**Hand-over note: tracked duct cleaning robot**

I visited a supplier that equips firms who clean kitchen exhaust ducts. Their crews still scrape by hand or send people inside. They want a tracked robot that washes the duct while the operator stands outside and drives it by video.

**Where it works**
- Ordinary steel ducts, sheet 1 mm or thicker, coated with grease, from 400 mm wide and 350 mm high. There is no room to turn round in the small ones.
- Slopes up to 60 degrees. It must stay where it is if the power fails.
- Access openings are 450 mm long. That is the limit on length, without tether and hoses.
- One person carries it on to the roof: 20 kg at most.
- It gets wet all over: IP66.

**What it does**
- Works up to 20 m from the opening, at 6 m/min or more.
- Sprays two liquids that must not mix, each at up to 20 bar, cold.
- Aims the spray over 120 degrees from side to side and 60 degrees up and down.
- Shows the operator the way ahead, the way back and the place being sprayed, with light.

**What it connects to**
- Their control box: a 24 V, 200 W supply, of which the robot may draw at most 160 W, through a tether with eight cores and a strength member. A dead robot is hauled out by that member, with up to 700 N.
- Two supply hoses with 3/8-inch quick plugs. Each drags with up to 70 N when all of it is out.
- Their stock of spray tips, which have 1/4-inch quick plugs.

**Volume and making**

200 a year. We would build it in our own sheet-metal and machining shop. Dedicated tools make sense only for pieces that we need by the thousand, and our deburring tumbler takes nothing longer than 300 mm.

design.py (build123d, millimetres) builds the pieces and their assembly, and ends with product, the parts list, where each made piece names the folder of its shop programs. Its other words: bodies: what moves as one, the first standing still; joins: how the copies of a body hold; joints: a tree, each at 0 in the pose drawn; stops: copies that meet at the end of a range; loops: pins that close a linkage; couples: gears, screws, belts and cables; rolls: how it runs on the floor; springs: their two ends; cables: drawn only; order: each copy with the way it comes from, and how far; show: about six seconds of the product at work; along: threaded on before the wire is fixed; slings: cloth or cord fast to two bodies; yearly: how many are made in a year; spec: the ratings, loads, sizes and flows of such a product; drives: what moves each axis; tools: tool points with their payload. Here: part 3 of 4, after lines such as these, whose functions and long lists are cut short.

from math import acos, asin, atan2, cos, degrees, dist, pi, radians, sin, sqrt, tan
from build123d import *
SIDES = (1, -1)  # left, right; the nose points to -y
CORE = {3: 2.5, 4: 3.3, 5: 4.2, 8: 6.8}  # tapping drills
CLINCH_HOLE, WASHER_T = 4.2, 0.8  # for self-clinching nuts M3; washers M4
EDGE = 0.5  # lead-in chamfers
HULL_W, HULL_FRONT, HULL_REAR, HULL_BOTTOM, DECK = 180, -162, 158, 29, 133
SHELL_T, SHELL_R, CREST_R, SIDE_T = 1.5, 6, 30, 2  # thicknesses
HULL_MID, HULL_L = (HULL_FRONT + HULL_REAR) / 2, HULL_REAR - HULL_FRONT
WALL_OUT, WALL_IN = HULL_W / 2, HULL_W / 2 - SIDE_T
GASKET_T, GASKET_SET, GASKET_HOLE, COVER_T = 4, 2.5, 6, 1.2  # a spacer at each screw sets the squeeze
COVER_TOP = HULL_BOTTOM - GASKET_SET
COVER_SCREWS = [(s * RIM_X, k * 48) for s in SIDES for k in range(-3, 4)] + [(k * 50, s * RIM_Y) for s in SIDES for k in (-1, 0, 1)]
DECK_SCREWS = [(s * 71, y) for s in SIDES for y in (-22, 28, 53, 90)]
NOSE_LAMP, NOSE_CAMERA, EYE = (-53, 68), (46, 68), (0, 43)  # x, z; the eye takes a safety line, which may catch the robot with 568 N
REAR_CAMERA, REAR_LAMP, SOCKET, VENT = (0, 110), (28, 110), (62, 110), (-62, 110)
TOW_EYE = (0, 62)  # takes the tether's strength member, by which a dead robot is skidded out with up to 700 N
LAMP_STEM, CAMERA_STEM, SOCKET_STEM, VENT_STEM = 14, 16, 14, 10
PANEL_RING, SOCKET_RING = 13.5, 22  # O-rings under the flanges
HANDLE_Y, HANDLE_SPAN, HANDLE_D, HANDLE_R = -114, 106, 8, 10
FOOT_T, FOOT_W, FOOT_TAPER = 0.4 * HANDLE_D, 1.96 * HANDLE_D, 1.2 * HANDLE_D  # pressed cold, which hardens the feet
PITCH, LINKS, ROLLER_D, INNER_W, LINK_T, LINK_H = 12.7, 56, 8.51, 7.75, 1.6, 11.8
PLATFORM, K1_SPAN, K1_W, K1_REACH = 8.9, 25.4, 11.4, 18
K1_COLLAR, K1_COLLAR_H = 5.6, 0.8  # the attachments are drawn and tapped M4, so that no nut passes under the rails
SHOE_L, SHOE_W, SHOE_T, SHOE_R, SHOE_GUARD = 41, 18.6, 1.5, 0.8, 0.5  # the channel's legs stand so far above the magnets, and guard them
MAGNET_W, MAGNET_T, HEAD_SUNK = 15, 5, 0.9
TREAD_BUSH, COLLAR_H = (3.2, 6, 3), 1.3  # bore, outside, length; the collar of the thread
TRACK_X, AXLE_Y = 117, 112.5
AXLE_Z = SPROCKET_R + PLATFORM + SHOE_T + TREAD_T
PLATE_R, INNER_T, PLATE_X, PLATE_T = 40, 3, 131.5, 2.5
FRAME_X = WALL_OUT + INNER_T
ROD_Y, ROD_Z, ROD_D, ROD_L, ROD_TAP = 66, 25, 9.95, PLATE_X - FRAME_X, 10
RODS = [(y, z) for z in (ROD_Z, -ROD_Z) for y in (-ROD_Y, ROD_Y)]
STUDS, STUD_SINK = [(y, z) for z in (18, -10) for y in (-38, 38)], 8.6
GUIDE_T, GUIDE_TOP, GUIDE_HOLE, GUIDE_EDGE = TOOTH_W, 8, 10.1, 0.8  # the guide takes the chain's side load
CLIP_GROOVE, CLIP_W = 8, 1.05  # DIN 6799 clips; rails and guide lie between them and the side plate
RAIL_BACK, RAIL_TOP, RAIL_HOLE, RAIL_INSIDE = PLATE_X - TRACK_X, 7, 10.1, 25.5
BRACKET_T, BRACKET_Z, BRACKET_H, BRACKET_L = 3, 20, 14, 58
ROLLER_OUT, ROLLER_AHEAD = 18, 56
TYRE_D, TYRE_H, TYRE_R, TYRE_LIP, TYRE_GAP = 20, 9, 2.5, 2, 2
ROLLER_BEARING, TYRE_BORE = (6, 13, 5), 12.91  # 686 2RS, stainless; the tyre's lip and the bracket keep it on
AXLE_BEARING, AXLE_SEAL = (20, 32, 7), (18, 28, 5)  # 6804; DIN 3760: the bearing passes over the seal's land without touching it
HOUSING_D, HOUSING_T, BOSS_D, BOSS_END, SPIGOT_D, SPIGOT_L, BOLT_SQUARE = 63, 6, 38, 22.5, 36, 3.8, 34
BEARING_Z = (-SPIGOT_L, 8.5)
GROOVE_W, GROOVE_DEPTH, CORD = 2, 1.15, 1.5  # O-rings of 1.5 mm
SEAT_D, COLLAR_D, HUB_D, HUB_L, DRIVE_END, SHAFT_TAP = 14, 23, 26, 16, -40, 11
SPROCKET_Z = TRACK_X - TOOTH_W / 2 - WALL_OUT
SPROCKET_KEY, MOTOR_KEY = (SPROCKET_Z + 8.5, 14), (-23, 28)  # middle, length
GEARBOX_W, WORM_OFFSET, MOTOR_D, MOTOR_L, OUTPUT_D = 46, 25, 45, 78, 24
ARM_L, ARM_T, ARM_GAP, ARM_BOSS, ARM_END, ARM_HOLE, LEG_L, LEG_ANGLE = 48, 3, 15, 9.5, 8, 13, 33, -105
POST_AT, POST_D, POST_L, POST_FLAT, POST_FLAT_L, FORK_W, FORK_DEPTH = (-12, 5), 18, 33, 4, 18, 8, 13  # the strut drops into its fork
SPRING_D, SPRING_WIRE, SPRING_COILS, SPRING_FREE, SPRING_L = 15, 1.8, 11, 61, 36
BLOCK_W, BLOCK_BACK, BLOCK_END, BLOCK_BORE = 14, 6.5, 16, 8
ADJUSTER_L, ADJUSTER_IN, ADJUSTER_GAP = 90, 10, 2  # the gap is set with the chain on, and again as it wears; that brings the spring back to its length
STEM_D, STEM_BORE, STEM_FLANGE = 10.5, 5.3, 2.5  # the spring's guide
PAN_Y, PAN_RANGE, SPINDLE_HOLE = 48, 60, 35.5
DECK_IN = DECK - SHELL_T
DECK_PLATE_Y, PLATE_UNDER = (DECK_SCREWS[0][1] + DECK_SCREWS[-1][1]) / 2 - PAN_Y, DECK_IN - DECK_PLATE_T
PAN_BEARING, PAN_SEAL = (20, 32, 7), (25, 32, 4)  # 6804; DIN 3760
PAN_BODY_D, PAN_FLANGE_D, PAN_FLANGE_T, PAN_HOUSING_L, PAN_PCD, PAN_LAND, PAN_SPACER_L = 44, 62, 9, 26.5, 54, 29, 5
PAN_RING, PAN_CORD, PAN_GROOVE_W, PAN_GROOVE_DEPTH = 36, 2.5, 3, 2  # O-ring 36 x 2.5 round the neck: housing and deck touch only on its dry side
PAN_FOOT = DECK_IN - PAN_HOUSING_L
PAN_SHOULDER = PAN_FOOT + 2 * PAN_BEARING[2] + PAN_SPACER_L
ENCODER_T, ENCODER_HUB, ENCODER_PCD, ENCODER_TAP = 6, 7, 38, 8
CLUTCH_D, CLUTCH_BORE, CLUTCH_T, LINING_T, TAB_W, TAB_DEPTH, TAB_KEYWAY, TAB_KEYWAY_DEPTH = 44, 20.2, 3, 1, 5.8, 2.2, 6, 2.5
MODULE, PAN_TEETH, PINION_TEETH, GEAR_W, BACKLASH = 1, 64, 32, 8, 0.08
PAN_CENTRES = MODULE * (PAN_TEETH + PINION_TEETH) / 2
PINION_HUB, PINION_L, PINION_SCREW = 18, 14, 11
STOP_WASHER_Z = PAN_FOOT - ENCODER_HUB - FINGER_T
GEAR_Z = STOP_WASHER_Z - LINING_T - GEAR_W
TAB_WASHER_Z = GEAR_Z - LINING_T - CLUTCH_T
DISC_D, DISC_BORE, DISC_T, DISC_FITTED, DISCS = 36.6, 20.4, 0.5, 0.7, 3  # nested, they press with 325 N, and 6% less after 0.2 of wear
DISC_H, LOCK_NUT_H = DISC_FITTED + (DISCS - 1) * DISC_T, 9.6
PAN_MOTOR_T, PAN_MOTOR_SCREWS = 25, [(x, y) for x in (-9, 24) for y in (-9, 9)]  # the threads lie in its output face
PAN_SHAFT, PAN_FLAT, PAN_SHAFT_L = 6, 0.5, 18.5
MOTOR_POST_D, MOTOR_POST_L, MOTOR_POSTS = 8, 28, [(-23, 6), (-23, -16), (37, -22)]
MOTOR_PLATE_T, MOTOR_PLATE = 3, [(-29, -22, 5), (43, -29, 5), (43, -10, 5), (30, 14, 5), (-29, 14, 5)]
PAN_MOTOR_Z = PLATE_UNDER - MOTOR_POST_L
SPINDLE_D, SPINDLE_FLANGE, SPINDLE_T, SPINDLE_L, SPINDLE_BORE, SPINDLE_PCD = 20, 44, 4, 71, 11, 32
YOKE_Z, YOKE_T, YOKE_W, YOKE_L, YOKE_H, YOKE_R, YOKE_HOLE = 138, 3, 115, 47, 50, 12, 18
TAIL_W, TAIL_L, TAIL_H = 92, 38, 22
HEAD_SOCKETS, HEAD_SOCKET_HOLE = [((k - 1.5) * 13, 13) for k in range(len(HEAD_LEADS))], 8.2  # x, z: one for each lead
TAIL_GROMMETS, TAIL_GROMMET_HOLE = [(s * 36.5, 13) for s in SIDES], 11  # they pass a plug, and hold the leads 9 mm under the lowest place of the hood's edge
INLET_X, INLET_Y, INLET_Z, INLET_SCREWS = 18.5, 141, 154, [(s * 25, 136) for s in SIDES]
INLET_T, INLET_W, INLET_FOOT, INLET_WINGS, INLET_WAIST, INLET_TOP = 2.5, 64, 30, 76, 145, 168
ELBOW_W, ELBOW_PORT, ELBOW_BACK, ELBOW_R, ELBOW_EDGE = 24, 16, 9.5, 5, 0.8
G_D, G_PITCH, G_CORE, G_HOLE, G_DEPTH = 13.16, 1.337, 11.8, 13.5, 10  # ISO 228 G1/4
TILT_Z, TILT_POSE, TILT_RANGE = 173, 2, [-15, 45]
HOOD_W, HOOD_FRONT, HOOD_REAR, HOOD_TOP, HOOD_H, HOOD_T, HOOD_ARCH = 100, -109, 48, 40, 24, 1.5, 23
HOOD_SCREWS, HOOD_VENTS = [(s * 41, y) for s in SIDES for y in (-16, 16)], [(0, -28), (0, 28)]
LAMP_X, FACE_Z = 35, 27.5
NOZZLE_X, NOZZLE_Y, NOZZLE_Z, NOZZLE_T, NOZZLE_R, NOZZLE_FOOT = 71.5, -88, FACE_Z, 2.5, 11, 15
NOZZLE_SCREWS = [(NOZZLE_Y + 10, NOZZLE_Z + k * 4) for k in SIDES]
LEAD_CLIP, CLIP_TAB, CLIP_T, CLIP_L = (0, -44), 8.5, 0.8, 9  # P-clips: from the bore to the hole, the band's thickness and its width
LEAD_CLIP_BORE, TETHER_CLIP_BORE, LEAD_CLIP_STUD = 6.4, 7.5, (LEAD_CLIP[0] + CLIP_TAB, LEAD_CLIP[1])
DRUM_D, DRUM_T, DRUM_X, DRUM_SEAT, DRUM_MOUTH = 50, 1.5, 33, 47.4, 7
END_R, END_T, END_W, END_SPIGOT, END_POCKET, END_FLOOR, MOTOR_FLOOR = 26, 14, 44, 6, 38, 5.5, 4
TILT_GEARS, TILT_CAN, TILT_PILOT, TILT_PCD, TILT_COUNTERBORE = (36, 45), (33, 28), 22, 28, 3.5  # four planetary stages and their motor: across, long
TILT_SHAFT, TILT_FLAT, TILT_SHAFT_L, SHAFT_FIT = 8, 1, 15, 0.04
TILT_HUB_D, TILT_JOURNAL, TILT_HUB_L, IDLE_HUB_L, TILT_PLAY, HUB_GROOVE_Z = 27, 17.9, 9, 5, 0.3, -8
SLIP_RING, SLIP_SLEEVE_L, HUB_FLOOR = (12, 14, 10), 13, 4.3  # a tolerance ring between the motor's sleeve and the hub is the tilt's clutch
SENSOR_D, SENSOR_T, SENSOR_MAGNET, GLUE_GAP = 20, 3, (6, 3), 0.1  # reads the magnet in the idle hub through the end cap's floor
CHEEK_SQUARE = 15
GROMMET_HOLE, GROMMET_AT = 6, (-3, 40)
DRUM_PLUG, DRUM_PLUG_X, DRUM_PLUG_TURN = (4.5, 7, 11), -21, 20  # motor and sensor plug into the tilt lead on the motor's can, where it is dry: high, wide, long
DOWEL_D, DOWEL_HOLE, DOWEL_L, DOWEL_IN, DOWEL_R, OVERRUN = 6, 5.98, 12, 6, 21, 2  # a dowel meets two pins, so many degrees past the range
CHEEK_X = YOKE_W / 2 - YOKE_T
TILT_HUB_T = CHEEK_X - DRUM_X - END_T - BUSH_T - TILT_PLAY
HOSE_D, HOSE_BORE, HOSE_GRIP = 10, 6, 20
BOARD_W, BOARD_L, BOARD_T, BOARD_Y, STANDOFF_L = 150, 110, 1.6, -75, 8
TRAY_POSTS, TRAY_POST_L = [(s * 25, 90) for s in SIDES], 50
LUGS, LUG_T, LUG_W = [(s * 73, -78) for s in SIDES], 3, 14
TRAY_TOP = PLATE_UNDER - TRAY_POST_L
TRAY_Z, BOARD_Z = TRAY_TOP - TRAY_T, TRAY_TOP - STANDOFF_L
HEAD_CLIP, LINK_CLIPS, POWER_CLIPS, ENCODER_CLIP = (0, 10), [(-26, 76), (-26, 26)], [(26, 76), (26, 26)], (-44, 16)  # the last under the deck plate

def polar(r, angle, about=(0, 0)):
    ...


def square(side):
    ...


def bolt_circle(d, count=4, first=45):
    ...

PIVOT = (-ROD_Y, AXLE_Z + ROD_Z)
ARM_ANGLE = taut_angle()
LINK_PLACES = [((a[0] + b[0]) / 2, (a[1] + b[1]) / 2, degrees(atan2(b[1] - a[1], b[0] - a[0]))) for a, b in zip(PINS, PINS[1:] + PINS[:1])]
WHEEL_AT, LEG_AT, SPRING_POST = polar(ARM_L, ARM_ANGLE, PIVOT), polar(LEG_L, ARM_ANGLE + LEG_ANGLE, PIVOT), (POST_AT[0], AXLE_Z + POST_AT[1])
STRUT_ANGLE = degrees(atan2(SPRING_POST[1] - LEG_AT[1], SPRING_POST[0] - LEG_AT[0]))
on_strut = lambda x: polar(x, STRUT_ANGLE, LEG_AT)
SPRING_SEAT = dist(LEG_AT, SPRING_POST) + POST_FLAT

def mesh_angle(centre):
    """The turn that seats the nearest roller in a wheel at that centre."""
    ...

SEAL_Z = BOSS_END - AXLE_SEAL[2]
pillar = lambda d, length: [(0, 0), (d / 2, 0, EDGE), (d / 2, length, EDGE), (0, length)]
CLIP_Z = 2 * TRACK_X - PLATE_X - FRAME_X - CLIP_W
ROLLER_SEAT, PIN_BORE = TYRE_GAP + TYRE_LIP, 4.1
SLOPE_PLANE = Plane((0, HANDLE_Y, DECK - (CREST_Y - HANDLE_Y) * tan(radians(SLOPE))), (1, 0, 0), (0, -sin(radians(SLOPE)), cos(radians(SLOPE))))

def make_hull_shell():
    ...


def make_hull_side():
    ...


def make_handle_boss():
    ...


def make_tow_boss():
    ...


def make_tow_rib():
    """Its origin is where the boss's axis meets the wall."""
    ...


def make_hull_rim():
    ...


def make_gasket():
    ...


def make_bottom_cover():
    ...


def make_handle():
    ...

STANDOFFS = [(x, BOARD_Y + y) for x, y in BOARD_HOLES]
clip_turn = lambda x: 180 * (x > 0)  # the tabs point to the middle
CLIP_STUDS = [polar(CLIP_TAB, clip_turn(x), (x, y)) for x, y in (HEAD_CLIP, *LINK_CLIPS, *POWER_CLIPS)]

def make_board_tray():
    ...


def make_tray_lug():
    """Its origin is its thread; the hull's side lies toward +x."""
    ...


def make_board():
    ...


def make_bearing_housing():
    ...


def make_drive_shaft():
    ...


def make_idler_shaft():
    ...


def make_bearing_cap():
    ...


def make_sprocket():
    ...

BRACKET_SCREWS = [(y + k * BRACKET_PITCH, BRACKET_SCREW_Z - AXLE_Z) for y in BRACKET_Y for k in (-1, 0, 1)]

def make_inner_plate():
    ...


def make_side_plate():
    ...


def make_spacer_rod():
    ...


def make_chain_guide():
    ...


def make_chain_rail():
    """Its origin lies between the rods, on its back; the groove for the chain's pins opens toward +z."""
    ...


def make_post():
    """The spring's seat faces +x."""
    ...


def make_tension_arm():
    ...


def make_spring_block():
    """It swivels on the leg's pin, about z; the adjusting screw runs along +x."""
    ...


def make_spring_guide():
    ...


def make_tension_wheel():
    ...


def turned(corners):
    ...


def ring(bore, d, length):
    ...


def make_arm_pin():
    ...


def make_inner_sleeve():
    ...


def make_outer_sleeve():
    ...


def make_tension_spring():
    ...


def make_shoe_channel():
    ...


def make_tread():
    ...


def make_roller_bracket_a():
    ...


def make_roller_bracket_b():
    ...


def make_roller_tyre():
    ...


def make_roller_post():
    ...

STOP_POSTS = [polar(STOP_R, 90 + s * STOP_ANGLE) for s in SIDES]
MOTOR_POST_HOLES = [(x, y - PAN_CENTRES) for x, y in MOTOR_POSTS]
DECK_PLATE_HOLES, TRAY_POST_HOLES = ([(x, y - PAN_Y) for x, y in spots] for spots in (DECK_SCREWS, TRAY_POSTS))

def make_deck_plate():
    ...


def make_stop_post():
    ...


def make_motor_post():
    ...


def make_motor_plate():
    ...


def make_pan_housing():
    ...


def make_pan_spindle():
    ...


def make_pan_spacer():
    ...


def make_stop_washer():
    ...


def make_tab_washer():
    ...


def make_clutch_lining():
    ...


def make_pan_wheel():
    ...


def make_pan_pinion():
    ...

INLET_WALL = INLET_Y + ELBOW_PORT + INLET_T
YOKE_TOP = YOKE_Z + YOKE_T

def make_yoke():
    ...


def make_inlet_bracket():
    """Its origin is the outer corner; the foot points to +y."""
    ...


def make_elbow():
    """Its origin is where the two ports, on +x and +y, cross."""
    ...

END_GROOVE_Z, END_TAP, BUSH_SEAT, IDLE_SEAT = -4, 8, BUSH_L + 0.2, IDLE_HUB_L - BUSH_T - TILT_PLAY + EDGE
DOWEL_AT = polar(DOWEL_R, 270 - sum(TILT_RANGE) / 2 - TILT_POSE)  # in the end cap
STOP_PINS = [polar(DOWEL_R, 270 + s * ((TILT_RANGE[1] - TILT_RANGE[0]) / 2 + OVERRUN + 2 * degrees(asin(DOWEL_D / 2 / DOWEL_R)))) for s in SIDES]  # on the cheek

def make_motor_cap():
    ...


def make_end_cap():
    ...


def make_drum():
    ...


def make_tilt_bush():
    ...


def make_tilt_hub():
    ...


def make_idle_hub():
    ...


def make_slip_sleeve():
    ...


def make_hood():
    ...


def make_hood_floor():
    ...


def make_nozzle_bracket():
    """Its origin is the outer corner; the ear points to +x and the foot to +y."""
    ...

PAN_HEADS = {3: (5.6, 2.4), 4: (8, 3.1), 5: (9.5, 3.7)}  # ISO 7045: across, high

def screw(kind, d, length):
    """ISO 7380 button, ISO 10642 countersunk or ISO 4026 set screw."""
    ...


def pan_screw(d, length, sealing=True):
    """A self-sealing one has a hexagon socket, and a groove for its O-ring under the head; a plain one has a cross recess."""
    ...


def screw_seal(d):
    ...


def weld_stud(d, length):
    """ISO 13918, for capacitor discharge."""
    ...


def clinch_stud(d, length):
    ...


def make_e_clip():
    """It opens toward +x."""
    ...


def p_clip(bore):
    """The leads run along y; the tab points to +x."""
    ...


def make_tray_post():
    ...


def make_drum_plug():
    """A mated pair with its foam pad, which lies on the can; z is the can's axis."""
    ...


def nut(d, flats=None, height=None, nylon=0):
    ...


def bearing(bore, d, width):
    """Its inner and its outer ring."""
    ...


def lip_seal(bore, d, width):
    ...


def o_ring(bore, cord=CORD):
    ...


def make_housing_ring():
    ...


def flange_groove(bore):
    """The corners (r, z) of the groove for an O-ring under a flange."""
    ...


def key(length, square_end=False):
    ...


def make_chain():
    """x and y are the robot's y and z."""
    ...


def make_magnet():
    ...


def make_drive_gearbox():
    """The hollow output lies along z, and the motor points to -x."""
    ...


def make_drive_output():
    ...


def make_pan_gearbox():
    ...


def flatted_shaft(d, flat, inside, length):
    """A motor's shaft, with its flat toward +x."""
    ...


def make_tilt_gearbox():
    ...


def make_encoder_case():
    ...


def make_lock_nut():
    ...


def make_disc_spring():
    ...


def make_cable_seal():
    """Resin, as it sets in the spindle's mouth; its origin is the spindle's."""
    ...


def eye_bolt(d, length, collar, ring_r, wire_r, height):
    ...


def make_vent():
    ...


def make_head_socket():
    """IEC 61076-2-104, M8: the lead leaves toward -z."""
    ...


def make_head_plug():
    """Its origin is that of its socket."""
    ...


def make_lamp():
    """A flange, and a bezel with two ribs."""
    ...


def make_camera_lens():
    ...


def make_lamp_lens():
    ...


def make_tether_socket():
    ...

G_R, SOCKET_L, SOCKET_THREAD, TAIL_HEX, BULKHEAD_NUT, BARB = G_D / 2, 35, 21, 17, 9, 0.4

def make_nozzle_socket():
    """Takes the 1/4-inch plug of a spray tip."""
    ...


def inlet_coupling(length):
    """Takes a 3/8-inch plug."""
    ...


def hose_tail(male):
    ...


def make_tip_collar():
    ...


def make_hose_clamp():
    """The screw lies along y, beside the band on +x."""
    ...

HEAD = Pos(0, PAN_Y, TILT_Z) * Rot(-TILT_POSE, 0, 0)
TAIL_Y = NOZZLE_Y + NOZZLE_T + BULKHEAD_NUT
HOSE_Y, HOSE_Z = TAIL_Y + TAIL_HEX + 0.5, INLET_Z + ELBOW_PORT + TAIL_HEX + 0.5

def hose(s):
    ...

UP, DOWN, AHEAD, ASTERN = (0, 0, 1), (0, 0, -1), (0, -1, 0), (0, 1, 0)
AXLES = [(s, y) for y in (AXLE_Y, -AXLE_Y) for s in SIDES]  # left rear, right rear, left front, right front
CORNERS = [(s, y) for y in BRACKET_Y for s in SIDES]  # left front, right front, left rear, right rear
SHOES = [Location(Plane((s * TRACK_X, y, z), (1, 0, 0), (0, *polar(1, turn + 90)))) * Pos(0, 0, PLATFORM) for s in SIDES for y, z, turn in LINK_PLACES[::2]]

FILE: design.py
MAGNETS = [shoe * Pos(k * K1_SPAN / 2, 0, 0) for shoe in SHOES for k in SIDES]
FLIP = Rot(180, 0, 0)


def facing(at, way):
    """A place whose z points that way; its x is the robot's x."""
    return Location(Plane(at, (1, 0, 0), way))


def outward(s, x, y, z, turn=0):
    """A place on side s whose z points away from the middle; its x is the robot's y, turned so many degrees about the robot's x."""
    return Location(Plane((s * x, y, z), (0, *polar(1, turn)), (s, 0, 0)))


def inward(s, x, y, z):
    return Location(Plane((s * x, y, z), (0, -s, 0), (-s, 0, 0)))


def plate_at(s, x, t, y=0, z=0, turn=0):
    """A flat piece between x and x + t on side s; both sides lie the same way round."""
    return outward(1, x if s > 0 else -x - t, y, z, turn)


def on_axle(s, y, z):
    return outward(s, WALL_OUT + z, y, AXLE_Z, mesh_angle((y, AXLE_Z)))


def on_pan(z, x=0, y=0):
    return Pos(x, PAN_Y + y, z)


def on_tilt(s, x):
    return HEAD * Location(Plane((s * x, 0, 0), (0, s, 0), (s, 0, 0)))


def roller_at(s, y):
    return Pos(s * (PLATE_X + PLATE_T + ROLLER_OUT), y + (ROLLER_AHEAD if y > 0 else -ROLLER_AHEAD), BRACKET_Z + BRACKET_T)


def bracket_at(s, y):
    return Pos(s * (PLATE_X + PLATE_T), y, BRACKET_Z) * Rot(0, 0, 0 if s > 0 else 180)


HOOD_FACE = [HEAD * facing((x, HOOD_FRONT, FACE_Z), AHEAD) for x in (LAMP_X, -LAMP_X, 0)]
NOSE_FACE = [facing((x, HULL_FRONT, z), AHEAD) for x, z in (NOSE_LAMP, NOSE_CAMERA, EYE)]
REAR_FACE = [facing((x, HULL_REAR, z), ASTERN) for x, z in (REAR_CAMERA, SOCKET, VENT, TOW_EYE, REAR_LAMP)]
HEAD_SOCKET_AT, TAIL_GROMMET_AT = ([facing((x, PAN_Y + TAIL_L, YOKE_Z + z), ASTERN) for x, z in spots] for spots in (HEAD_SOCKETS, TAIL_GROMMETS))
LAMPS = [(NOSE_FACE[0], SHELL_T), (HOOD_FACE[0], HOOD_T), (HOOD_FACE[1], HOOD_T), (REAR_FACE[4], SHELL_T)]
CAMERAS = [(NOSE_FACE[1], SHELL_T), (REAR_FACE[0], SHELL_T), (HOOD_FACE[2], HOOD_T)]
NOZZLES = [HEAD * facing((s * NOZZLE_X, NOZZLE_Y, NOZZLE_Z), AHEAD) for s in SIDES]
HANDLE_FEET = [Location(SLOPE_PLANE) * Pos(s * HANDLE_SPAN / 2, 0, 0) for s in SIDES]
ARM_X = (TRACK_X - ARM_GAP / 2 - ARM_T, TRACK_X + ARM_GAP / 2)
SPRING_WAY = (0, *polar(1, STRUT_ANGLE))
STRUT_AT = lambda s, x: facing((s * TRACK_X, *on_strut(x)), SPRING_WAY)
RAIL_AT = [at for s in SIDES for at in (outward(s, TRACK_X - RAIL_BACK, 0, AXLE_Z - ROD_Z, 90 - s * 90), inward(s, TRACK_X + RAIL_BACK, 0, AXLE_Z - ROD_Z))]
PINION_AT = on_pan(GEAR_Z + GEAR_W, 0, -PAN_CENTRES) * Rot(0, 0, 180 + 180 / PINION_TEETH) * FLIP
UNDER_MOTOR = lambda x, y: on_pan(PAN_MOTOR_Z - MOTOR_PLATE_T, x, y - PAN_CENTRES) * FLIP
DRUM_AT = on_tilt(1, 0) * Rot(0, 0, GROMMET_AT[1])
MOTOR_FACE, CAP_FACE = DRUM_X + MOTOR_FLOOR, DRUM_X + END_T
HUB_AT = [on_tilt(s, CHEEK_X - TILT_HUB_T) * Rot(0, 0, s * TILT_POSE - 90 + s * 90) for s in SIDES]
TILT_SHAFT_AT = HUB_AT[0] * Pos(0, 0, MOTOR_FACE - CHEEK_X + TILT_HUB_T)

COVER_SCREW_AT = [facing((x, HULL_MID + y, COVER_TOP - COVER_T), DOWN) for x, y in COVER_SCREWS]
HOUSING_SCREW_AT = [outward(s, WALL_OUT + HOUSING_T, y + u, AXLE_Z + v) for s, y in AXLES for u, v in square(BOLT_SQUARE)]
DECK_SCREW_AT, PAN_SCREW_AT = [Pos(x, y, DECK) for x, y in DECK_SCREWS], [on_pan(DECK, x, y) for x, y in bolt_circle(PAN_PCD)]
TILT_SCREW_AT = [on_tilt(1, CAP_FACE - TILT_COUNTERBORE) * Pos(x, y) for x, y in bolt_circle(TILT_PCD)]
ON_FLOOR = lambda at, z: HEAD * Pos(*at, HOOD_TOP - HOOD_H + z)
UNDER_TRAY = lambda x, y: Pos(x, y, TRAY_Z) * Rot(0, 0, clip_turn(x)) * FLIP
ENCODER_CLIP_AT = Pos(*ENCODER_CLIP, PLATE_UNDER) * Rot(0, 0, -90) * FLIP
DRUM_PLUG_AT = [DRUM_AT * Rot(0, 0, s * DRUM_PLUG_TURN) * Pos(0, 0, DRUM_PLUG_X) for s in SIDES]

if __name__ == "__main__":
    hull_side, housing, sprocket, chain, rod, post = make_hull_side(), make_bearing_housing(), make_sprocket(), make_chain(), make_spacer_rod(), make_post()
    drive_shaft, idler_shaft, bearing_cap, inner_plate, side_plate = make_drive_shaft(), make_idler_shaft(), make_bearing_cap(), make_inner_plate(), make_side_plate()
    gearbox, output, guide, arm, arm_pin, wheel = make_drive_gearbox(), make_drive_output(), make_chain_guide(), make_tension_arm(), make_arm_pin(), make_tension_wheel()
    inner_sleeve, outer_sleeve, spring, channel, tread, magnet = make_inner_sleeve(), make_outer_sleeve(), make_tension_spring(), make_shoe_channel(), make_tread(), make_magnet()
    bracket_a, bracket_b, tyre, roller_post, lining = make_roller_bracket_a(), make_roller_bracket_b(), make_roller_tyre(), make_roller_post(), make_clutch_lining()
    elbow, bush, nozzle_bracket, nozzle_socket, collar, clamp = make_elbow(), make_tilt_bush(), make_nozzle_bracket(), make_nozzle_socket(), make_tip_collar(), make_hose_clamp()
    tow_rib, rail, block, spring_guide, disc, head_socket, head_plug = make_tow_rib(), make_chain_rail(), make_spring_block(), make_spring_guide(), make_disc_spring(), make_head_socket(), make_head_plug()
    lug, tray_post, drum_plug, lead_clip, tether_clip, clip_stud = make_tray_lug(), make_tray_post(), make_drum_plug(), p_clip(LEAD_CLIP_BORE), p_clip(TETHER_CLIP_BORE), clinch_stud(3, 8)
    axle_rings, pan_rings, roller_rings, axle_seal = bearing(*AXLE_BEARING), bearing(*PAN_BEARING), bearing(*ROLLER_BEARING), lip_seal(*AXLE_SEAL)
    face_ring, drum_ring, hub_ring, short_key, long_key = make_housing_ring(), o_ring(45), o_ring(15.5), key(SPROCKET_KEY[1], square_end=True), key(MOTOR_KEY[1])
    button = {size: screw("button", *size) for size in ((3, 6), (3, 8), (4, 8), (4, 10), (4, 16), (5, 10), (5, 12), (5, 30))}
    sunk = {size: screw("sunk", *size) for size in ((3, 8), (3, 12), (4, 8), (4, 10), (4, 12), (5, 12))}
    sealing, seal = {size: pan_screw(*size) for size in ((3, 12), (4, 8), (4, 16), (5, 8))}, {d: screw_seal(d) for d in PAN_HEADS}
    handle_boss, stop_post, motor_post, e_clip, stop_pin = make_handle_boss(), make_stop_post(), make_motor_post(), make_e_clip(), weld_stud(DOWEL_D, DOWEL_L - DOWEL_IN)
    clinch_nut = turned([(1.5, -0.9), (CLINCH_HOLE / 2, -0.9), (CLINCH_HOLE / 2, 0), (3.15, 0), (3.15, 1.5), (1.5, 1.5)])
    tread_screw, tread_bush, thin_4, lock_3, lock_5, panel_nut = pan_screw(3, 6, sealing=False), ring(*TREAD_BUSH), nut(4, 7, 2), nut(3, nylon=1.6), nut(5, nylon=1.5), nut(12)
    panel_ring, end_washer, washer, gasket_spacer, stud = o_ring(PANEL_RING), ring(5.3, 15, 1.2), ring(4.3, 9, WASHER_T), ring(4.3, GASKET_HOLE, GASKET_SET), weld_stud(5, 10)
    standoff, hub_washer, washer_5, adjuster = ring(3, CLINCH_HOLE, STANDOFF_L), ring(5.3, 20, 1.2), ring(5.3, 10, 1), turned([(0, -ADJUSTER_L), (2.5, -ADJUSTER_L, 0.6), (2.5, 0), (0, 0)])
    tail_grommet = turned([(2.6, -YOKE_T - 1.5), (6.4, -YOKE_T - 1.5, EDGE), (6.4, -YOKE_T), (5.7, -YOKE_T), (5.7, 0), (7, 0), (7, 1.5, EDGE), (2.6, 1.5)])
    camera = turned([(0, -CAMERA_STEM), (6, -CAMERA_STEM, EDGE), (6, 0), *flange_groove(PANEL_RING), (9, 0), (9, 2), (7, 10), (5, 10), (5, 8), (0, 8)])
    lamp, lamp_lens, camera_lens, male_tail, female_tail, bulkhead_nut = make_lamp(), make_lamp_lens(), make_camera_lens(), hose_tail(True), hose_tail(False), nut(G_D, 19, BULKHEAD_NUT)
    tip = turned([(2, -18), (5.85, -18, 1), (5.85, 1), (4.5, 1), (4.5, 17, 0.4), (1.5, 17), (0.55, 15.5), (0.55, 14), (2, 13)])
    tow_eye, tow_boss = eye_bolt(8, 13, 20, 14, 4, 18), make_tow_boss()
    assembly = Compound(children=[
        Location() * make_hull_shell(),  # Hull shell-1
        *[plate_at(s, WALL_IN, SIDE_T) * hull_side for s in SIDES],  # Hull side
        *[outward(s, WALL_OUT, y, AXLE_Z + z) * stud for s in SIDES for y, z in STUDS],  # Frame stud
        Pos(0, HULL_MID, HULL_BOTTOM) * make_hull_rim(),  # Hull rim-1
        Pos(0, HULL_MID, COVER_TOP - (GASKET_T - GASKET_SET) / 2) * make_gasket(),  # Gasket-1
        Pos(0, HULL_MID, COVER_TOP - COVER_T) * make_bottom_cover(),  # Bottom cover-1
        *[Pos(x, HULL_MID + y, COVER_TOP) * gasket_spacer for x, y in COVER_SCREWS],  # Gasket spacer
        *[at * sealing[4, 8] for at in COVER_SCREW_AT],  # Cover screw
        *[at * seal[4] for at in COVER_SCREW_AT],  # Cover screw seal
        *[Pos(x, y, TRAY_TOP) * Rot(0, 0, 180 * (x < 0)) * lug for x, y in LUGS],  # Tray lug
        *[Pos(x, y, TRAY_TOP) * tray_post for x, y in TRAY_POSTS],  # Tray post
        Pos(0, 0, TRAY_Z) * make_board_tray(),  # Board tray-1
        *[Pos(x, y, TRAY_Z) * FLIP * button[4, 8] for x, y in LUGS + TRAY_POSTS],  # Tray screw
        *[Pos(x, y, TRAY_TOP) * FLIP * standoff for x, y in STANDOFFS],  # Standoff
        Pos(0, BOARD_Y, BOARD_Z) * Rot(0, 180, 0) * make_board(),  # Control board-1
        *[Pos(x, y, BOARD_Z - BOARD_T) * FLIP * button[3, 6] for x, y in STANDOFFS],  # Board screw
        *[Pos(x, y, TRAY_TOP) * FLIP * clip_stud for x, y in CLIP_STUDS],  # Tray stud
        *[UNDER_TRAY(*at) * lead_clip for at in (HEAD_CLIP, *LINK_CLIPS)],  # Tray clip
        *[UNDER_TRAY(*at) * tether_clip for at in POWER_CLIPS],  # Tether clip
        *[Pos(x, y, TRAY_Z - 2 * CLIP_T) * FLIP * lock_3 for x, y in CLIP_STUDS],  # Tray clip nut
        ENCODER_CLIP_AT * lead_clip,  # Encoder clip-1
        ENCODER_CLIP_AT * Pos(CLIP_TAB, 0, 2 * CLIP_T) * button[3, 6],  # Encoder clip screw-1
        Location(SLOPE_PLANE) * make_handle(),  # Handle-1
        *[at * Pos(0, 0, FOOT_T) * button[5, 12] for at in HANDLE_FEET],  # Handle screw
        *[at * Pos(0, 0, -SHELL_T) * FLIP * handle_boss for at in HANDLE_FEET],  # Handle boss
        *[at * tow_eye for at in (REAR_FACE[3], NOSE_FACE[2])],  # Tow eye
        *[at * Pos(0, 0, -SHELL_T) * FLIP * tow_boss for at in (REAR_FACE[3], NOSE_FACE[2])],  # Tow boss
        *[Pos(TOW_EYE[0], HULL_REAR - SHELL_T, TOW_EYE[1]) * Rot(0, 90 - s * 90, 0) * tow_rib for s in SIDES],  # Tow rib
        *[Pos(EYE[0], HULL_FRONT + SHELL_T, EYE[1]) * Rot(0, 90 - s * 90, 0) * FLIP * tow_rib for s in SIDES],  # Tow rib
        *[at * lamp for at, t in LAMPS],  # Lamp
        *[at * lamp_lens for at, t in LAMPS],  # Lamp lens
        *[at * Pos(0, 0, -t) * FLIP * panel_nut for at, t in LAMPS],  # Lamp nut
        *[at * camera for at, t in CAMERAS],  # Camera
        *[at * camera_lens for at, t in CAMERAS],  # Camera lens
        *[at * Pos(0, 0, -t) * FLIP * panel_nut for at, t in CAMERAS],  # Camera nut
        *[at * Pos(0, 0, GROOVE_DEPTH / 2) * panel_ring for at, t in LAMPS],  # Lamp O-ring
        *[at * Pos(0, 0, GROOVE_DEPTH / 2) * panel_ring for at, t in CAMERAS],  # Camera O-ring
        REAR_FACE[1] * Pos(0, 0, GROOVE_DEPTH / 2) * o_ring(SOCKET_RING),  # Socket O-ring-1
        REAR_FACE[1] * make_tether_socket(),  # Tether socket-1
        REAR_FACE[1] * Pos(0, 0, -SHELL_T) * FLIP * nut(20, 24, 4),  # Socket nut-1
        REAR_FACE[2] * make_vent(),  # Vent-1
        REAR_FACE[2] * Pos(0, 0, GROOVE_DEPTH / 2) * panel_ring,  # Vent O-ring-1
        REAR_FACE[2] * Pos(0, 0, -SHELL_T) * FLIP * panel_nut,  # Vent nut-1
        *[outward(s, WALL_OUT, y, AXLE_Z) * housing for s, y in AXLES],  # Bearing housing
        *[outward(s, WALL_OUT + GROOVE_DEPTH / 2, y, AXLE_Z) * face_ring for s, y in AXLES],  # Housing O-ring
        *[at * sealing[4, 16] for at in HOUSING_SCREW_AT],  # Housing screw
        *[at * seal[4] for at in HOUSING_SCREW_AT],  # Housing screw seal
        *[on_axle(s, y, z) * axle_rings[0] for s, y in AXLES for z in BEARING_Z],  # Axle bearing inner
        *[on_axle(s, y, z) * axle_rings[1] for s, y in AXLES for z in BEARING_Z],  # Axle bearing outer
        *[on_axle(s, y, SEAL_Z) * axle_seal for s, y in AXLES],  # Axle seal
        *[on_axle(s, y, 0) * drive_shaft for s, y in AXLES[:2]],  # Drive shaft
        *[on_axle(s, y, 0) * idler_shaft for s, y in AXLES[2:]],  # Idler shaft
        *[on_axle(s, y, MOTOR_KEY[0]) * long_key for s, y in AXLES[:2]],  # Motor key
        *[on_axle(s, y, SPROCKET_KEY[0]) * short_key for s, y in AXLES],  # Sprocket key
        *[on_axle(s, y, SPROCKET_Z) * sprocket for s, y in AXLES],  # Sprocket
        *[on_axle(s, y, SPROCKET_Z + HUB_L) * hub_washer for s, y in AXLES],  # Sprocket washer
        *[on_axle(s, y, SPROCKET_Z + HUB_L + 1.2) * button[5, 10] for s, y in AXLES],  # Sprocket screw
        *[outward(1, s * (WALL_IN - GEARBOX_W / 2), y, AXLE_Z) * gearbox for s, y in AXLES[:2]],  # Drive gearmotor
        *[on_axle(s, y, -SIDE_T - GEARBOX_W / 2) * output for s, y in AXLES[:2]],  # Drive output
        *[outward(s, WALL_IN, y, AXLE_Z) * bearing_cap for s, y in AXLES[2:]],  # Bearing cap
        *[inward(s, WALL_OUT, 0, AXLE_Z) * inner_plate for s in SIDES],  # Inner plate
        *[outward(s, FRAME_X, y, AXLE_Z + z) * lock_5 for s in SIDES for y, z in STUDS],  # Frame nut
        *[outward(s, FRAME_X, y, AXLE_Z + z) * rod for s in SIDES for y, z in RODS],  # Spacer rod
        *[outward(s, FRAME_X, *SPRING_POST, STRUT_ANGLE) * post for s in SIDES],  # Spring post
        *[inward(s, WALL_OUT + 0.07, y, AXLE_Z + z) * sunk[4, 10] for s in SIDES for y, z in RODS + [POST_AT]],  # Frame screw
        *[plate_at(s, TRACK_X - GUIDE_T / 2, GUIDE_T, 0, AXLE_Z - ROD_Z) * guide for s in SIDES],  # Chain guide
        *[at * rail for at in RAIL_AT],  # Chain rail
        *[outward(s, FRAME_X + CLIP_Z + (CLIP_W - 1) / 2, y, AXLE_Z - ROD_Z, -90) * e_clip for s in SIDES for y in (-ROD_Y, ROD_Y)],  # Guide clip
        *[plate_at(s, x, ARM_T, *PIVOT, ARM_ANGLE) * arm for s in SIDES for x in ARM_X],  # Tension arm
        *[outward(s, ARM_X[0], *PIVOT) * inner_sleeve for s in SIDES],  # Inner sleeve
        *[inward(s, ARM_X[1] + ARM_T, *PIVOT) * outer_sleeve for s in SIDES],  # Outer sleeve
        *[outward(s, ARM_X[0] + ARM_T, *at) * arm_pin for s in SIDES for at in (WHEEL_AT, LEG_AT)],  # Arm pin
        *[outward(s, ARM_X[1] + ARM_T, *WHEEL_AT) * end_washer for s in SIDES],  # Arm washer
        *[outward(s, ARM_X[1] + ARM_T + under, *at) * button[5, 30] for s in SIDES for at, under in ((WHEEL_AT, 1.2), (LEG_AT, 0))],  # Arm screw
        *[inward(s, ARM_X[0], *at) * lock_5 for s in SIDES for at in (WHEEL_AT, LEG_AT)],  # Arm nut
        *[outward(1, s * TRACK_X, *LEG_AT, STRUT_ANGLE) * block for s in SIDES],  # Spring block
        *[STRUT_AT(s, BLOCK_END - ADJUSTER_IN + ADJUSTER_L) * adjuster for s in SIDES],  # Adjusting screw
        *[STRUT_AT(s, SPRING_SEAT + SPRING_L + STEM_FLANGE) * FLIP * spring_guide for s in SIDES],  # Spring guide
        *[STRUT_AT(s, SPRING_SEAT + SPRING_L + STEM_FLANGE) * lock_5 for s in SIDES],  # Adjusting nut
        *[outward(s, TRACK_X, *WHEEL_AT, mesh_angle(WHEEL_AT)) * wheel for s in SIDES],  # Tension wheel
        *[STRUT_AT(s, SPRING_SEAT) * spring for s in SIDES],  # Tension spring
        *[outward(1, s * TRACK_X, 0, 0) * chain for s in SIDES],  # Chain
        *[at * channel for at in SHOES],  # Shoe channel
        *[at * Pos(0, 0, SHOE_T) * tread for at in SHOES],  # Tread
        *[at * Pos(0, 0, SHOE_T) * tread_bush for at in SHOES],  # Tread bush
        *[at * Pos(0, 0, SHOE_T + TREAD_BUSH[2]) * tread_screw for at in SHOES],  # Tread screw
        *[at * Pos(0, 0, SHOE_T) * magnet for at in MAGNETS],  # Magnet
        *[at * Pos(0, 0, SHOE_T + MAGNET_T - HEAD_SUNK) * sunk[4, 8] for at in MAGNETS],  # Magnet screw
        *[plate_at(s, PLATE_X, PLATE_T, 0, AXLE_Z) * side_plate for s in SIDES],  # Side plate
        *[outward(s, PLATE_X + PLATE_T, y, AXLE_Z + z) * button[4, 10] for s in SIDES for y, z in RODS],  # Plate screw
        *[bracket_at(s, y) * bracket_a for s, y in CORNERS if s * y > 0],  # Roller bracket A
        *[bracket_at(s, y) * bracket_b for s, y in CORNERS if s * y < 0],  # Roller bracket B
        *[outward(s, PLATE_X + PLATE_T + BRACKET_T, y, AXLE_Z + z) * button[3, 6] for s in SIDES for y, z in BRACKET_SCREWS],  # Bracket screw
        *[roller_at(s, y) * roller_post for s, y in CORNERS],  # Roller post
        *[roller_at(s, y) * Pos(0, 0, ROLLER_SEAT) * roller_rings[0] for s, y in CORNERS],  # Roller bearing inner
        *[roller_at(s, y) * Pos(0, 0, ROLLER_SEAT) * roller_rings[1] for s, y in CORNERS],  # Roller bearing outer
        *[roller_at(s, y) * Pos(0, 0, TYRE_GAP) * tyre for s, y in CORNERS],  # Roller tyre
        *[roller_at(s, y) * Pos(0, 0, ROLLER_SEAT + ROLLER_BEARING[2]) * button[4, 16] for s, y in CORNERS],  # Roller screw
        *[roller_at(s, y) * Pos(0, 0, -BRACKET_T) * FLIP * thin_4 for s, y in CORNERS],  # Roller nut
        on_pan(DECK_IN) * make_deck_plate(),  # Deck plate-1
        *[at * sealing[5, 8] for at in DECK_SCREW_AT],  # Deck screw
        *[at * seal[5] for at in DECK_SCREW_AT],  # Deck screw seal
        on_pan(PAN_FOOT) * make_pan_housing(),  # Pan housing-1
        on_pan(DECK_IN - PAN_GROOVE_DEPTH / 2) * o_ring(PAN_RING, PAN_CORD),  # Pan O-ring-1
        *[at * sealing[4, 16] for at in PAN_SCREW_AT],  # Pan housing screw
        *[at * seal[4] for at in PAN_SCREW_AT],  # Pan housing screw seal
        *[on_pan(z) * pan_rings[0] for z in (PAN_SHOULDER - PAN_BEARING[2], PAN_FOOT)],  # Pan bearing inner
        *[on_pan(z) * pan_rings[1] for z in (PAN_SHOULDER - PAN_BEARING[2], PAN_FOOT)],  # Pan bearing outer
        on_pan(PAN_FOOT + PAN_BEARING[2]) * make_pan_spacer(),  # Pan spacer-1
        on_pan(DECK - PAN_SEAL[2]) * lip_seal(*PAN_SEAL),  # Pan seal-1
        on_pan(YOKE_Z) * make_pan_spindle(),  # Pan spindle-1
        on_pan(YOKE_Z) * make_cable_seal(),  # Cable seal-1
        on_pan(PAN_FOOT) * FLIP * make_encoder_case(),  # Pan encoder-1
        on_pan(PAN_FOOT) * FLIP * turned([(10, 0), (11.5, 0), (11.5, 1), (13.4, 1), (13.4, ENCODER_HUB), (10, ENCODER_HUB)]),  # Pan encoder rotor-1
        *[on_pan(PAN_FOOT - ENCODER_T + 0.04, x, y) * FLIP * sunk[3, 12] for x, y in bolt_circle(ENCODER_PCD, 2, 0)],  # Encoder screw
        on_pan(STOP_WASHER_Z) * make_stop_washer(),  # Stop washer-1
        *[on_pan(z) * lining for z in (GEAR_Z + GEAR_W, GEAR_Z - LINING_T)],  # Clutch lining
        on_pan(GEAR_Z) * make_pan_wheel(),  # Pan wheel-1
        on_pan(TAB_WASHER_Z) * make_tab_washer(),  # Tab washer-1
        *[on_pan(TAB_WASHER_Z - DISC_FITTED - k * DISC_T) * disc for k in range(DISCS)],  # Disc spring
        on_pan(TAB_WASHER_Z - DISC_H - LOCK_NUT_H) * make_lock_nut(),  # Clutch nut-1
        *[on_pan(PLATE_UNDER, x, y) * FLIP * stop_post for x, y in STOP_POSTS],  # Stop post
        *[on_pan(DECK_IN - 0.05, x, y) * sunk[5, 12] for x, y in STOP_POSTS],  # Stop screw
        *[on_pan(PAN_MOTOR_Z, x, y) * motor_post for x, y in MOTOR_POST_HOLES],  # Motor post
        *[on_pan(DECK_IN - 0.07, x, y) * sunk[4, 12] for x, y in MOTOR_POST_HOLES + TRAY_POST_HOLES],  # Post screw
        on_pan(PAN_MOTOR_Z - MOTOR_PLATE_T, 0, -PAN_CENTRES) * make_motor_plate(),  # Motor plate-1
        *[UNDER_MOTOR(x, y) * washer for x, y in MOTOR_POSTS],  # Motor plate washer
        *[UNDER_MOTOR(x, y) * Pos(0, 0, WASHER_T) * button[4, 10] for x, y in MOTOR_POSTS],  # Motor plate screw
        on_pan(PAN_MOTOR_Z, 0, -PAN_CENTRES) * make_pan_gearbox(),  # Pan gearmotor-1
        PINION_AT * Pos(0, 0, GEAR_Z + GEAR_W - PAN_MOTOR_Z) * flatted_shaft(PAN_SHAFT, PAN_FLAT, 10, PAN_SHAFT_L),  # Pan motor shaft-1
        *[UNDER_MOTOR(x, y) * button[3, 8] for x, y in PAN_MOTOR_SCREWS],  # Pan motor screw
        PINION_AT * make_pan_pinion(),  # Pan pinion-1
        PINION_AT * Pos(PAN_SHAFT / 2 - PAN_FLAT + 6, 0, PINION_SCREW) * Rot(0, 90, 0) * screw("set", 3, 6),  # Pinion screw-1
        on_pan(YOKE_Z) * make_yoke(),  # Yoke-1
        *[on_pan(YOKE_TOP, x, y) * washer for x, y in bolt_circle(SPINDLE_PCD)],  # Yoke washer
        *[on_pan(YOKE_TOP + WASHER_T, x, y) * button[4, 8] for x, y in bolt_circle(SPINDLE_PCD)],  # Yoke screw
        *[inward(-1, CHEEK_X, PAN_Y + y, TILT_Z + z) * stop_pin for y, z in STOP_PINS],  # Tilt stop pin
        *[at * head_socket for at in HEAD_SOCKET_AT],  # Head socket
        *[at * Pos(0, 0, -YOKE_T) * FLIP * nut(8, 10, 3) for at in HEAD_SOCKET_AT],  # Head socket nut
        *[at * head_plug for at in HEAD_SOCKET_AT],  # Head plug
        *[at * tail_grommet for at in TAIL_GROMMET_AT],  # Tail grommet
        Pos(0, INLET_WALL, DECK) * Rot(0, 0, 180) * make_inlet_bracket(),  # Inlet bracket-1
        *[Pos(x, y, DECK) * stud for x, y in INLET_SCREWS],  # Inlet stud
        *[Pos(x, y, DECK + INLET_T) * washer_5 for x, y in INLET_SCREWS],  # Inlet washer
        *[Pos(x, y, DECK + INLET_T + 1) * lock_5 for x, y in INLET_SCREWS],  # Inlet nut
        *[outward(1, s * INLET_X, INLET_Y, INLET_Z) * elbow for s in SIDES],  # Elbow
        facing((INLET_X, INLET_WALL, INLET_Z), ASTERN) * inlet_coupling(40),  # Brass inlet-1
        facing((-INLET_X, INLET_WALL, INLET_Z), ASTERN) * inlet_coupling(52),  # Plated inlet-1
        *[Pos(s * INLET_X, INLET_Y, INLET_Z + ELBOW_PORT) * male_tail for s in SIDES],  # Inlet tail
        on_tilt(1, DRUM_X) * make_motor_cap(),  # Motor cap-1
        on_tilt(-1, DRUM_X) * make_end_cap(),  # End cap-1
        on_tilt(-1, CAP_FACE - DOWEL_IN) * Pos(*DOWEL_AT) * turned([(0, 0), (DOWEL_D / 2, 0, 0.6), (DOWEL_D / 2, DOWEL_L, 0.6), (0, DOWEL_L)]),  # Tilt dowel-1
        DRUM_AT * make_drum(),  # Drum-1
        *[on_tilt(s, DRUM_X + END_GROOVE_Z + GROOVE_W / 2) * drum_ring for s in SIDES],  # Drum O-ring
        DRUM_AT * Pos(DRUM_D / 2, 0, GROMMET_AT[0]) * Rot(0, 90, 0) * turned([(1.2, -3.2), (4, -3.2, EDGE), (4, -1.8), (3.4, -1.8), (3.4, 0), (4.5, 0), (4.5, 1.5, EDGE), (1.2, 1.5)]),  # Grommet-1
        on_tilt(1, MOTOR_FACE) * make_tilt_gearbox(),  # Tilt gearmotor-1
        *[at * drum_plug for at in DRUM_PLUG_AT],  # Drum plug
        TILT_SHAFT_AT * flatted_shaft(TILT_SHAFT, TILT_FLAT, 10, TILT_SHAFT_L),  # Tilt motor shaft-1

        TILT_SHAFT_AT * Pos(0, 0, TILT_SHAFT_L + 0.2 - SLIP_SLEEVE_L) * make_slip_sleeve(),  # Slip sleeve-1
        HUB_AT[0] * Pos(0, 0, HUB_FLOOR - 1 - SLIP_RING[2]) * ring(SLIP_RING[0] - 0.04, SLIP_RING[1] + 0.04, SLIP_RING[2]),  # Tolerance ring-1
        *[at * sealing[3, 12] for at in TILT_SCREW_AT],  # Tilt motor screw
        *[at * seal[3] for at in TILT_SCREW_AT],  # Tilt motor screw seal
        *[on_tilt(s, CAP_FACE) * bush for s in SIDES],  # Tilt bush
        HUB_AT[0] * make_tilt_hub(),  # Tilt hub-1
        HUB_AT[1] * make_idle_hub(),  # Idle hub-1
        HUB_AT[1] * Pos(0, 0, -IDLE_HUB_L) * turned(pillar(*SENSOR_MAGNET)),  # Sensor magnet-1
        on_tilt(-1, DRUM_X + END_FLOOR) * turned(pillar(SENSOR_D, SENSOR_T)),  # Tilt sensor-1
        HUB_AT[0] * Pos(0, 0, HUB_GROOVE_Z + GROOVE_W / 2) * hub_ring,  # Hub O-ring-1
        *[outward(s, YOKE_W / 2 - 0.04, PAN_Y + y, TILT_Z + z) * sunk[3, 8] for s in SIDES for y, z in square(CHEEK_SQUARE)],  # Cheek screw
        HEAD * make_hood(),  # Hood-1
        HEAD * make_hood_floor(),  # Hood floor-1
        *[HEAD * inward(s, HOOD_W / 2 - 2 * HOOD_T, y, z) * clinch_nut for s in SIDES for y, z in NOZZLE_SCREWS],  # Nozzle nut
        ON_FLOOR(LEAD_CLIP_STUD, 0) * clip_stud,  # Lead clip stud-1
        ON_FLOOR(LEAD_CLIP, HOOD_T) * lead_clip,  # Lead clip-1
        ON_FLOOR(LEAD_CLIP_STUD, HOOD_T + 2 * CLIP_T) * lock_3,  # Lead clip nut-1
        *[HEAD * Pos(x, y, HOOD_TOP) * button[3, 8] for x, y in HOOD_SCREWS],  # Hood screw
        *[HEAD * Pos(s * HOOD_W / 2, NOZZLE_Y, NOZZLE_Z) * Rot(0, 90 - s * 90, 0) * nozzle_bracket for s in SIDES],  # Nozzle bracket
        *[HEAD * outward(s, HOOD_W / 2 + NOZZLE_T, y, z) * button[3, 8] for s in SIDES for y, z in NOZZLE_SCREWS],  # Nozzle screw
        *[at * nozzle_socket for at in NOZZLES],  # Nozzle socket
        *[at * Pos(0, 0, -NOZZLE_T) * FLIP * bulkhead_nut for at in NOZZLES],  # Bulkhead nut
        *[at * Pos(0, 0, NOZZLE_Y - TAIL_Y) * FLIP * female_tail for at in NOZZLES],  # Nozzle tail
        *[at * Pos(0, 0, SOCKET_L) * tip for at in NOZZLES],  # Spray tip
        *[at * Pos(0, 0, SOCKET_L) * collar for at in NOZZLES],  # Tip collar
        Location() * hose(1),  # Left hose-1
        Location() * hose(-1),  # Right hose-1
        *[at * Pos(0, 0, NOZZLE_Y - HOSE_Y - 12) * Rot(0, 0, turn) * clamp for at, turn in zip(NOZZLES, (-40, 150))],  # Hose clamp
        *[Pos(s * INLET_X, INLET_Y, HOSE_Z + 13) * Rot(0, 0, -60) * clamp for s in SIDES],  # Hose clamp
    ])


# ---------------------------------------------------------------- the product

STAINLESS, FREE_STAINLESS, ALUMINIUM, ACETAL = "stainless steel 304", "stainless steel 303", "aluminium 6061-T6", "acetal (POM)"
STEEL, ANODISED, BLACK_PLASTIC = "stainless steel", "black anodised", "black plastic"
BLACK_ZINC = "blackened steel"  # zinc plate under a black passivation
POLISHED = "chrome"  # polished stainless steel, with no plating
coloured = lambda colour: f"{colour} plastic"  # the own colour of a foam, a laminate, a glass or a hose
MADE = {
    "Hull shell": (STAINLESS, STEEL), "Hull side": (STAINLESS, STEEL), "Hull rim": (STAINLESS, STEEL), "Handle boss": (STAINLESS, STEEL),
    "Gasket": ("foam", coloured("#b5402c")),  # closed-cell silicone sponge
    "Bottom cover": (STAINLESS, STEEL), "Handle": (STAINLESS, POLISHED), "Control board": ("FR4", coloured("green")), "Bearing housing": (ALUMINIUM, ANODISED), "Drive shaft": (FREE_STAINLESS, STEEL),
    "Idler shaft": (FREE_STAINLESS, STEEL), "Sprocket": ("steel C45", BLACK_ZINC), "Bearing cap": (ALUMINIUM, "aluminium"), "Inner plate": (ALUMINIUM, ANODISED),
    "Spacer rod": (FREE_STAINLESS, STEEL), "Spring post": (ALUMINIUM, ANODISED), "Chain guide": (ACETAL, BLACK_PLASTIC), "Tension arm": ("mild steel S235", BLACK_ZINC), "Inner sleeve": (ACETAL, BLACK_PLASTIC),
    "Outer sleeve": (ACETAL, BLACK_PLASTIC), "Arm pin": (FREE_STAINLESS, STEEL), "Tension wheel": (ACETAL, BLACK_PLASTIC), "Tension spring": (STAINLESS, STEEL), "Shoe channel": ("steel DC01", BLACK_ZINC),
    "Tread": ("rubber NBR", "black rubber"), "Side plate": (STAINLESS, STEEL), "Roller bracket A": (STAINLESS, STEEL), "Roller bracket B": (STAINLESS, STEEL), "Roller post": (FREE_STAINLESS, STEEL),
    "Roller tyre": (ACETAL, "white plastic"), "Deck plate": (ALUMINIUM, "aluminium"), "Stop post": (FREE_STAINLESS, STEEL), "Motor post": (ALUMINIUM, "aluminium"), "Motor plate": (STAINLESS, STEEL),
    "Pan housing": (ALUMINIUM, ANODISED), "Pan spacer": (FREE_STAINLESS, STEEL), "Pan spindle": (FREE_STAINLESS, STEEL),
    "Stop washer": (STAINLESS, STEEL), "Clutch lining": ("phenolic laminate", coloured("brown")), "Pan wheel": ("brass C360", "brass"), "Tab washer": (STAINLESS, STEEL), "Pan pinion": (FREE_STAINLESS, STEEL),
    "Yoke": (STAINLESS, STEEL), "Inlet bracket": (STAINLESS, STEEL), "Elbow": ("brass C360", "black paint"), "Motor cap": (ALUMINIUM, ANODISED),
    "End cap": (ALUMINIUM, ANODISED), "Drum": (STAINLESS, STEEL), "Tilt bush": (ACETAL, BLACK_PLASTIC), "Tilt hub": (FREE_STAINLESS, STEEL), "Hood": (STAINLESS, STEEL),
    "Hood floor": (STAINLESS, STEEL), "Nozzle bracket": (STAINLESS, STEEL), "Tow boss": (STAINLESS, STEEL), "Chain rail": (ACETAL, BLACK_PLASTIC), "Spring block": (ALUMINIUM, ANODISED),
    "Idle hub": (FREE_STAINLESS, STEEL), "Slip sleeve": ("brass C360", "brass"), "Tow rib": (STAINLESS, STEEL), "Spring guide": (ACETAL, BLACK_PLASTIC),
    "Board tray": ("aluminium 5052-H32", "aluminium"), "Tray lug": (STAINLESS, STEEL),
}
# Threads without a nylon insert take a medium threadlocker, and the G1/4 threads a pipe sealant; neither is drawn or listed as a join
STANDARD = {
    "Board screw": "ISO7380 M3x6", "Handle screw": "ISO7380 M5x12", "Lamp nut": "ISO4035 M12x1", "Camera nut": "ISO4035 M12x1", "Axle bearing inner": "BEARING 6804", "Axle bearing outer": "BEARING 6804",
    "Sprocket screw": "ISO7380 M5x10", "Frame nut": "ISO7040 M5", "Frame screw": "ISO10642 M4x10", "Guide clip": "DIN6799 8", "Arm screw": "ISO7380 M5x30", "Arm nut": "ISO7040 M5",
    "Adjusting screw": "ROD M5x90", "Adjusting nut": "ISO7040 M5", "Vent nut": "ISO4035 M12x1", "Vent O-ring": "ORING 13.5x1.5",
    "Tread screw": "ISO7045 M3x6", "Magnet screw": "ISO10642 M4x8", "Plate screw": "ISO7380 M4x10", "Bracket screw": "ISO7380 M3x6", "Roller nut": "ISO4035 M4",
    "Roller bearing inner": "BEARING 686", "Roller bearing outer": "BEARING 686", "Roller screw": "ISO7380 M4x16", "Pan bearing inner": "BEARING 6804",
    "Pan bearing outer": "BEARING 6804", "Encoder screw": "ISO10642 M3x12", "Stop screw": "ISO10642 M5x12", "Post screw": "ISO10642 M4x12", "Motor plate washer": "ISO7089 M4",
    "Motor plate screw": "ISO7380 M4x10", "Pan motor screw": "ISO7380 M3x8", "Pinion screw": "ISO4026 M3x6", "Yoke washer": "ISO7089 M4", "Yoke screw": "ISO7380 M4x8",
    "Inlet nut": "ISO7040 M5", "Tilt dowel": "ISO2338 6x12", "Cheek screw": "ISO10642 M3x8", "Hood screw": "ISO7380 M3x8", "Nozzle screw": "ISO7380 M3x8", "Nozzle nut": "CLINCH M3",
    "Lead clip stud": "STUD M3x8", "Lead clip nut": "ISO10511 M3", "Pan O-ring": "ORING 36x2.5", "Drum O-ring": "ORING 45x1.5", "Hub O-ring": "ORING 15.5x1.5",
    "Lamp O-ring": "ORING 13.5x1.5", "Camera O-ring": "ORING 13.5x1.5", "Socket O-ring": "ORING 22x1.5", "Inlet washer": "ISO7089 M5",
    "Standoff": "STANDOFF M3x8", "Tray screw": "ISO7380 M4x8", "Tray stud": "STUD M3x8", "Tray clip nut": "ISO10511 M3", "Encoder clip screw": "ISO7380 M3x6",
}
STAINLESS_PARTS = {name for name, kind in STANDARD.items() if not kind.startswith(("BEARING", "ORING"))}
GRADES = {name: {"material": "hardened stainless steel A286"} for name in ("Nozzle nut", "Lead clip stud")}  # the kind of clinch part that is made for stainless sheet


def thread(male, d, pitch, start, end, at=(0, 0)):
    return {"male": male, "d": d, "pitch": pitch, "from": [*at, start], "to": [*at, end]}


def bought(name, material, finish, grams, *threads, **more):
    return {"bought": name, "material": material, "finish": finish, "grams": grams, **({"threads": list(threads)} if threads else {}), **more}


def self_sealing(piece, d, length, grams):
    name = f"self-sealing pan head screw M{d}x{length}, with its O-ring"
    return {piece: bought(name, STAINLESS, STEEL, grams, thread(True, d, d - CORE[d], 0, -length)), f"{piece} seal": bought(name, "rubber FKM", "black rubber", 0.02)}


DRIVE_MOTOR = "DC worm gear motor 24 V 70 W, 180:1, 27.5 rpm, 12 N m, holds 30 N m at rest, hollow 14 mm output, with Hall sensors"
PAN_MOTOR = "DC worm gear motor 24 V 5 W, 300:1, 10 rpm, 1.5 N m"
TILT_MOTOR, ENCODER = "DC planetary gear motor 36 mm, 24 V 4 W, 720:1, 6 rpm, 2.5 N m, 73 mm long", "magnetic ring encoder 5 V, 20 mm bore, absolute"
LAMP, CAMERA = "LED lamp 12 V 3 W, IP68, M12 stem, with its own lead and plug", "video camera 12 V 1 W, IP68, M12 stem"
TIP = "quick-change spray nozzle, G1/4 male, 250 bar, with its 15 degree tip"  # socket and tip are sold apart, and the socket's balls hold the tip
HOSE = bought("braided hose 6 x 10, 20 bar when cold", "silicone", coloured("#e4e6ec"), 22, tube=HOSE_D)
CHAIN_THREADS = [{"male": False, "d": 4, "pitch": 0.7, **{end: [*polar(out, turn + 90, (y, z)), s * K1_SPAN / 2] for end, out in (("from", PLATFORM), ("to", PLATFORM - LINK_T - K1_COLLAR_H))}}
                 for y, z, turn in LINK_PLACES[::2] for s in SIDES]
BOUGHT = {
    **self_sealing("Cover screw", 4, 8, 1.6), **self_sealing("Housing screw", 4, 16, 2.2), **self_sealing("Deck screw", 5, 8, 2.7), **self_sealing("Pan housing screw", 4, 16, 2.2),
    **self_sealing("Tilt motor screw", 3, 12, 0.9),
    **{name: bought("weld stud ISO 13918 PT M5x10", STAINLESS, STEEL, 1.5, thread(True, 5, 0.8, 1.4, 10)) for name in ("Frame stud", "Inlet stud")},
    "Tilt stop pin": bought("weld pin ISO 13918 UT 6x6", STAINLESS, STEEL, 1.4),
    "Tray post": bought("hexagon spacer M4x50, tapped at both ends", "aluminium", "aluminium", 5, thread(False, 4, 0.7, 0, ROD_TAP), thread(False, 4, 0.7, TRAY_POST_L, TRAY_POST_L - ROD_TAP)),
    "Gasket spacer": bought("spacer 4.3 x 6 x 2.5", STAINLESS, STEEL, 0.3), "Tread bush": bought("spacer 3.2 x 6 x 3", STAINLESS, STEEL, 0.5),
    "Tow eye": bought("eye bolt DIN 580 M8", STAINLESS, STEEL, 55, thread(True, 8, 1.25, 0, -13)),
    "Vent": bought("membrane vent M12x1, IP68", "PA6", BLACK_PLASTIC, 2, thread(True, 12, 1, 0, -VENT_STEM)),  # lets the hull breathe when cold spray chills it
    "Head socket": bought("keyed panel socket M8, IP68, moulded on its lead", "brass", "chrome", 5, thread(True, 8, 1, 0, -7), thread(True, 8, 1, 2, 9)),
    "Head socket nut": bought("panel nut M8x1", "brass", "chrome", 1, thread(False, 8, 1, 0, 3)),
    "Head plug": bought("keyed plug M8, IP68, moulded on its lead", "brass", "black paint", 5, thread(False, 8, 1, 3, 9)),
    "Lamp": bought(LAMP, "aluminium", "aluminium", 13, thread(True, 12, 1, 0, -LAMP_STEM)), "Lamp lens": bought(LAMP, "glass", coloured("#fbf6dc"), 1),
    "Camera": bought(CAMERA, "aluminium", "black paint", 14, thread(True, 12, 1, 0, -CAMERA_STEM)), "Camera lens": bought(CAMERA, "glass", coloured("#1c2433"), 1),
    "Tether socket": bought("keyed circular socket M20, 8 poles, two of them 10 A, IP68", "brass", "chrome", 35, thread(True, 20, 1, 0, -SOCKET_STEM)),
    "Socket nut": bought("panel nut M20x1", "brass", "chrome", 6, thread(False, 20, 1, 0, 4)),
    "Housing O-ring": bought("O-ring 52 x 1.5, as it lies in its square groove", "rubber FKM", "black rubber", 0.5),
    "Axle seal": bought("shaft seal DIN 3760 18x28x5", "rubber FKM", "black rubber", 3), "Pan seal": bought("shaft seal DIN 3760 25x32x4", "rubber FKM", "black rubber", 4),
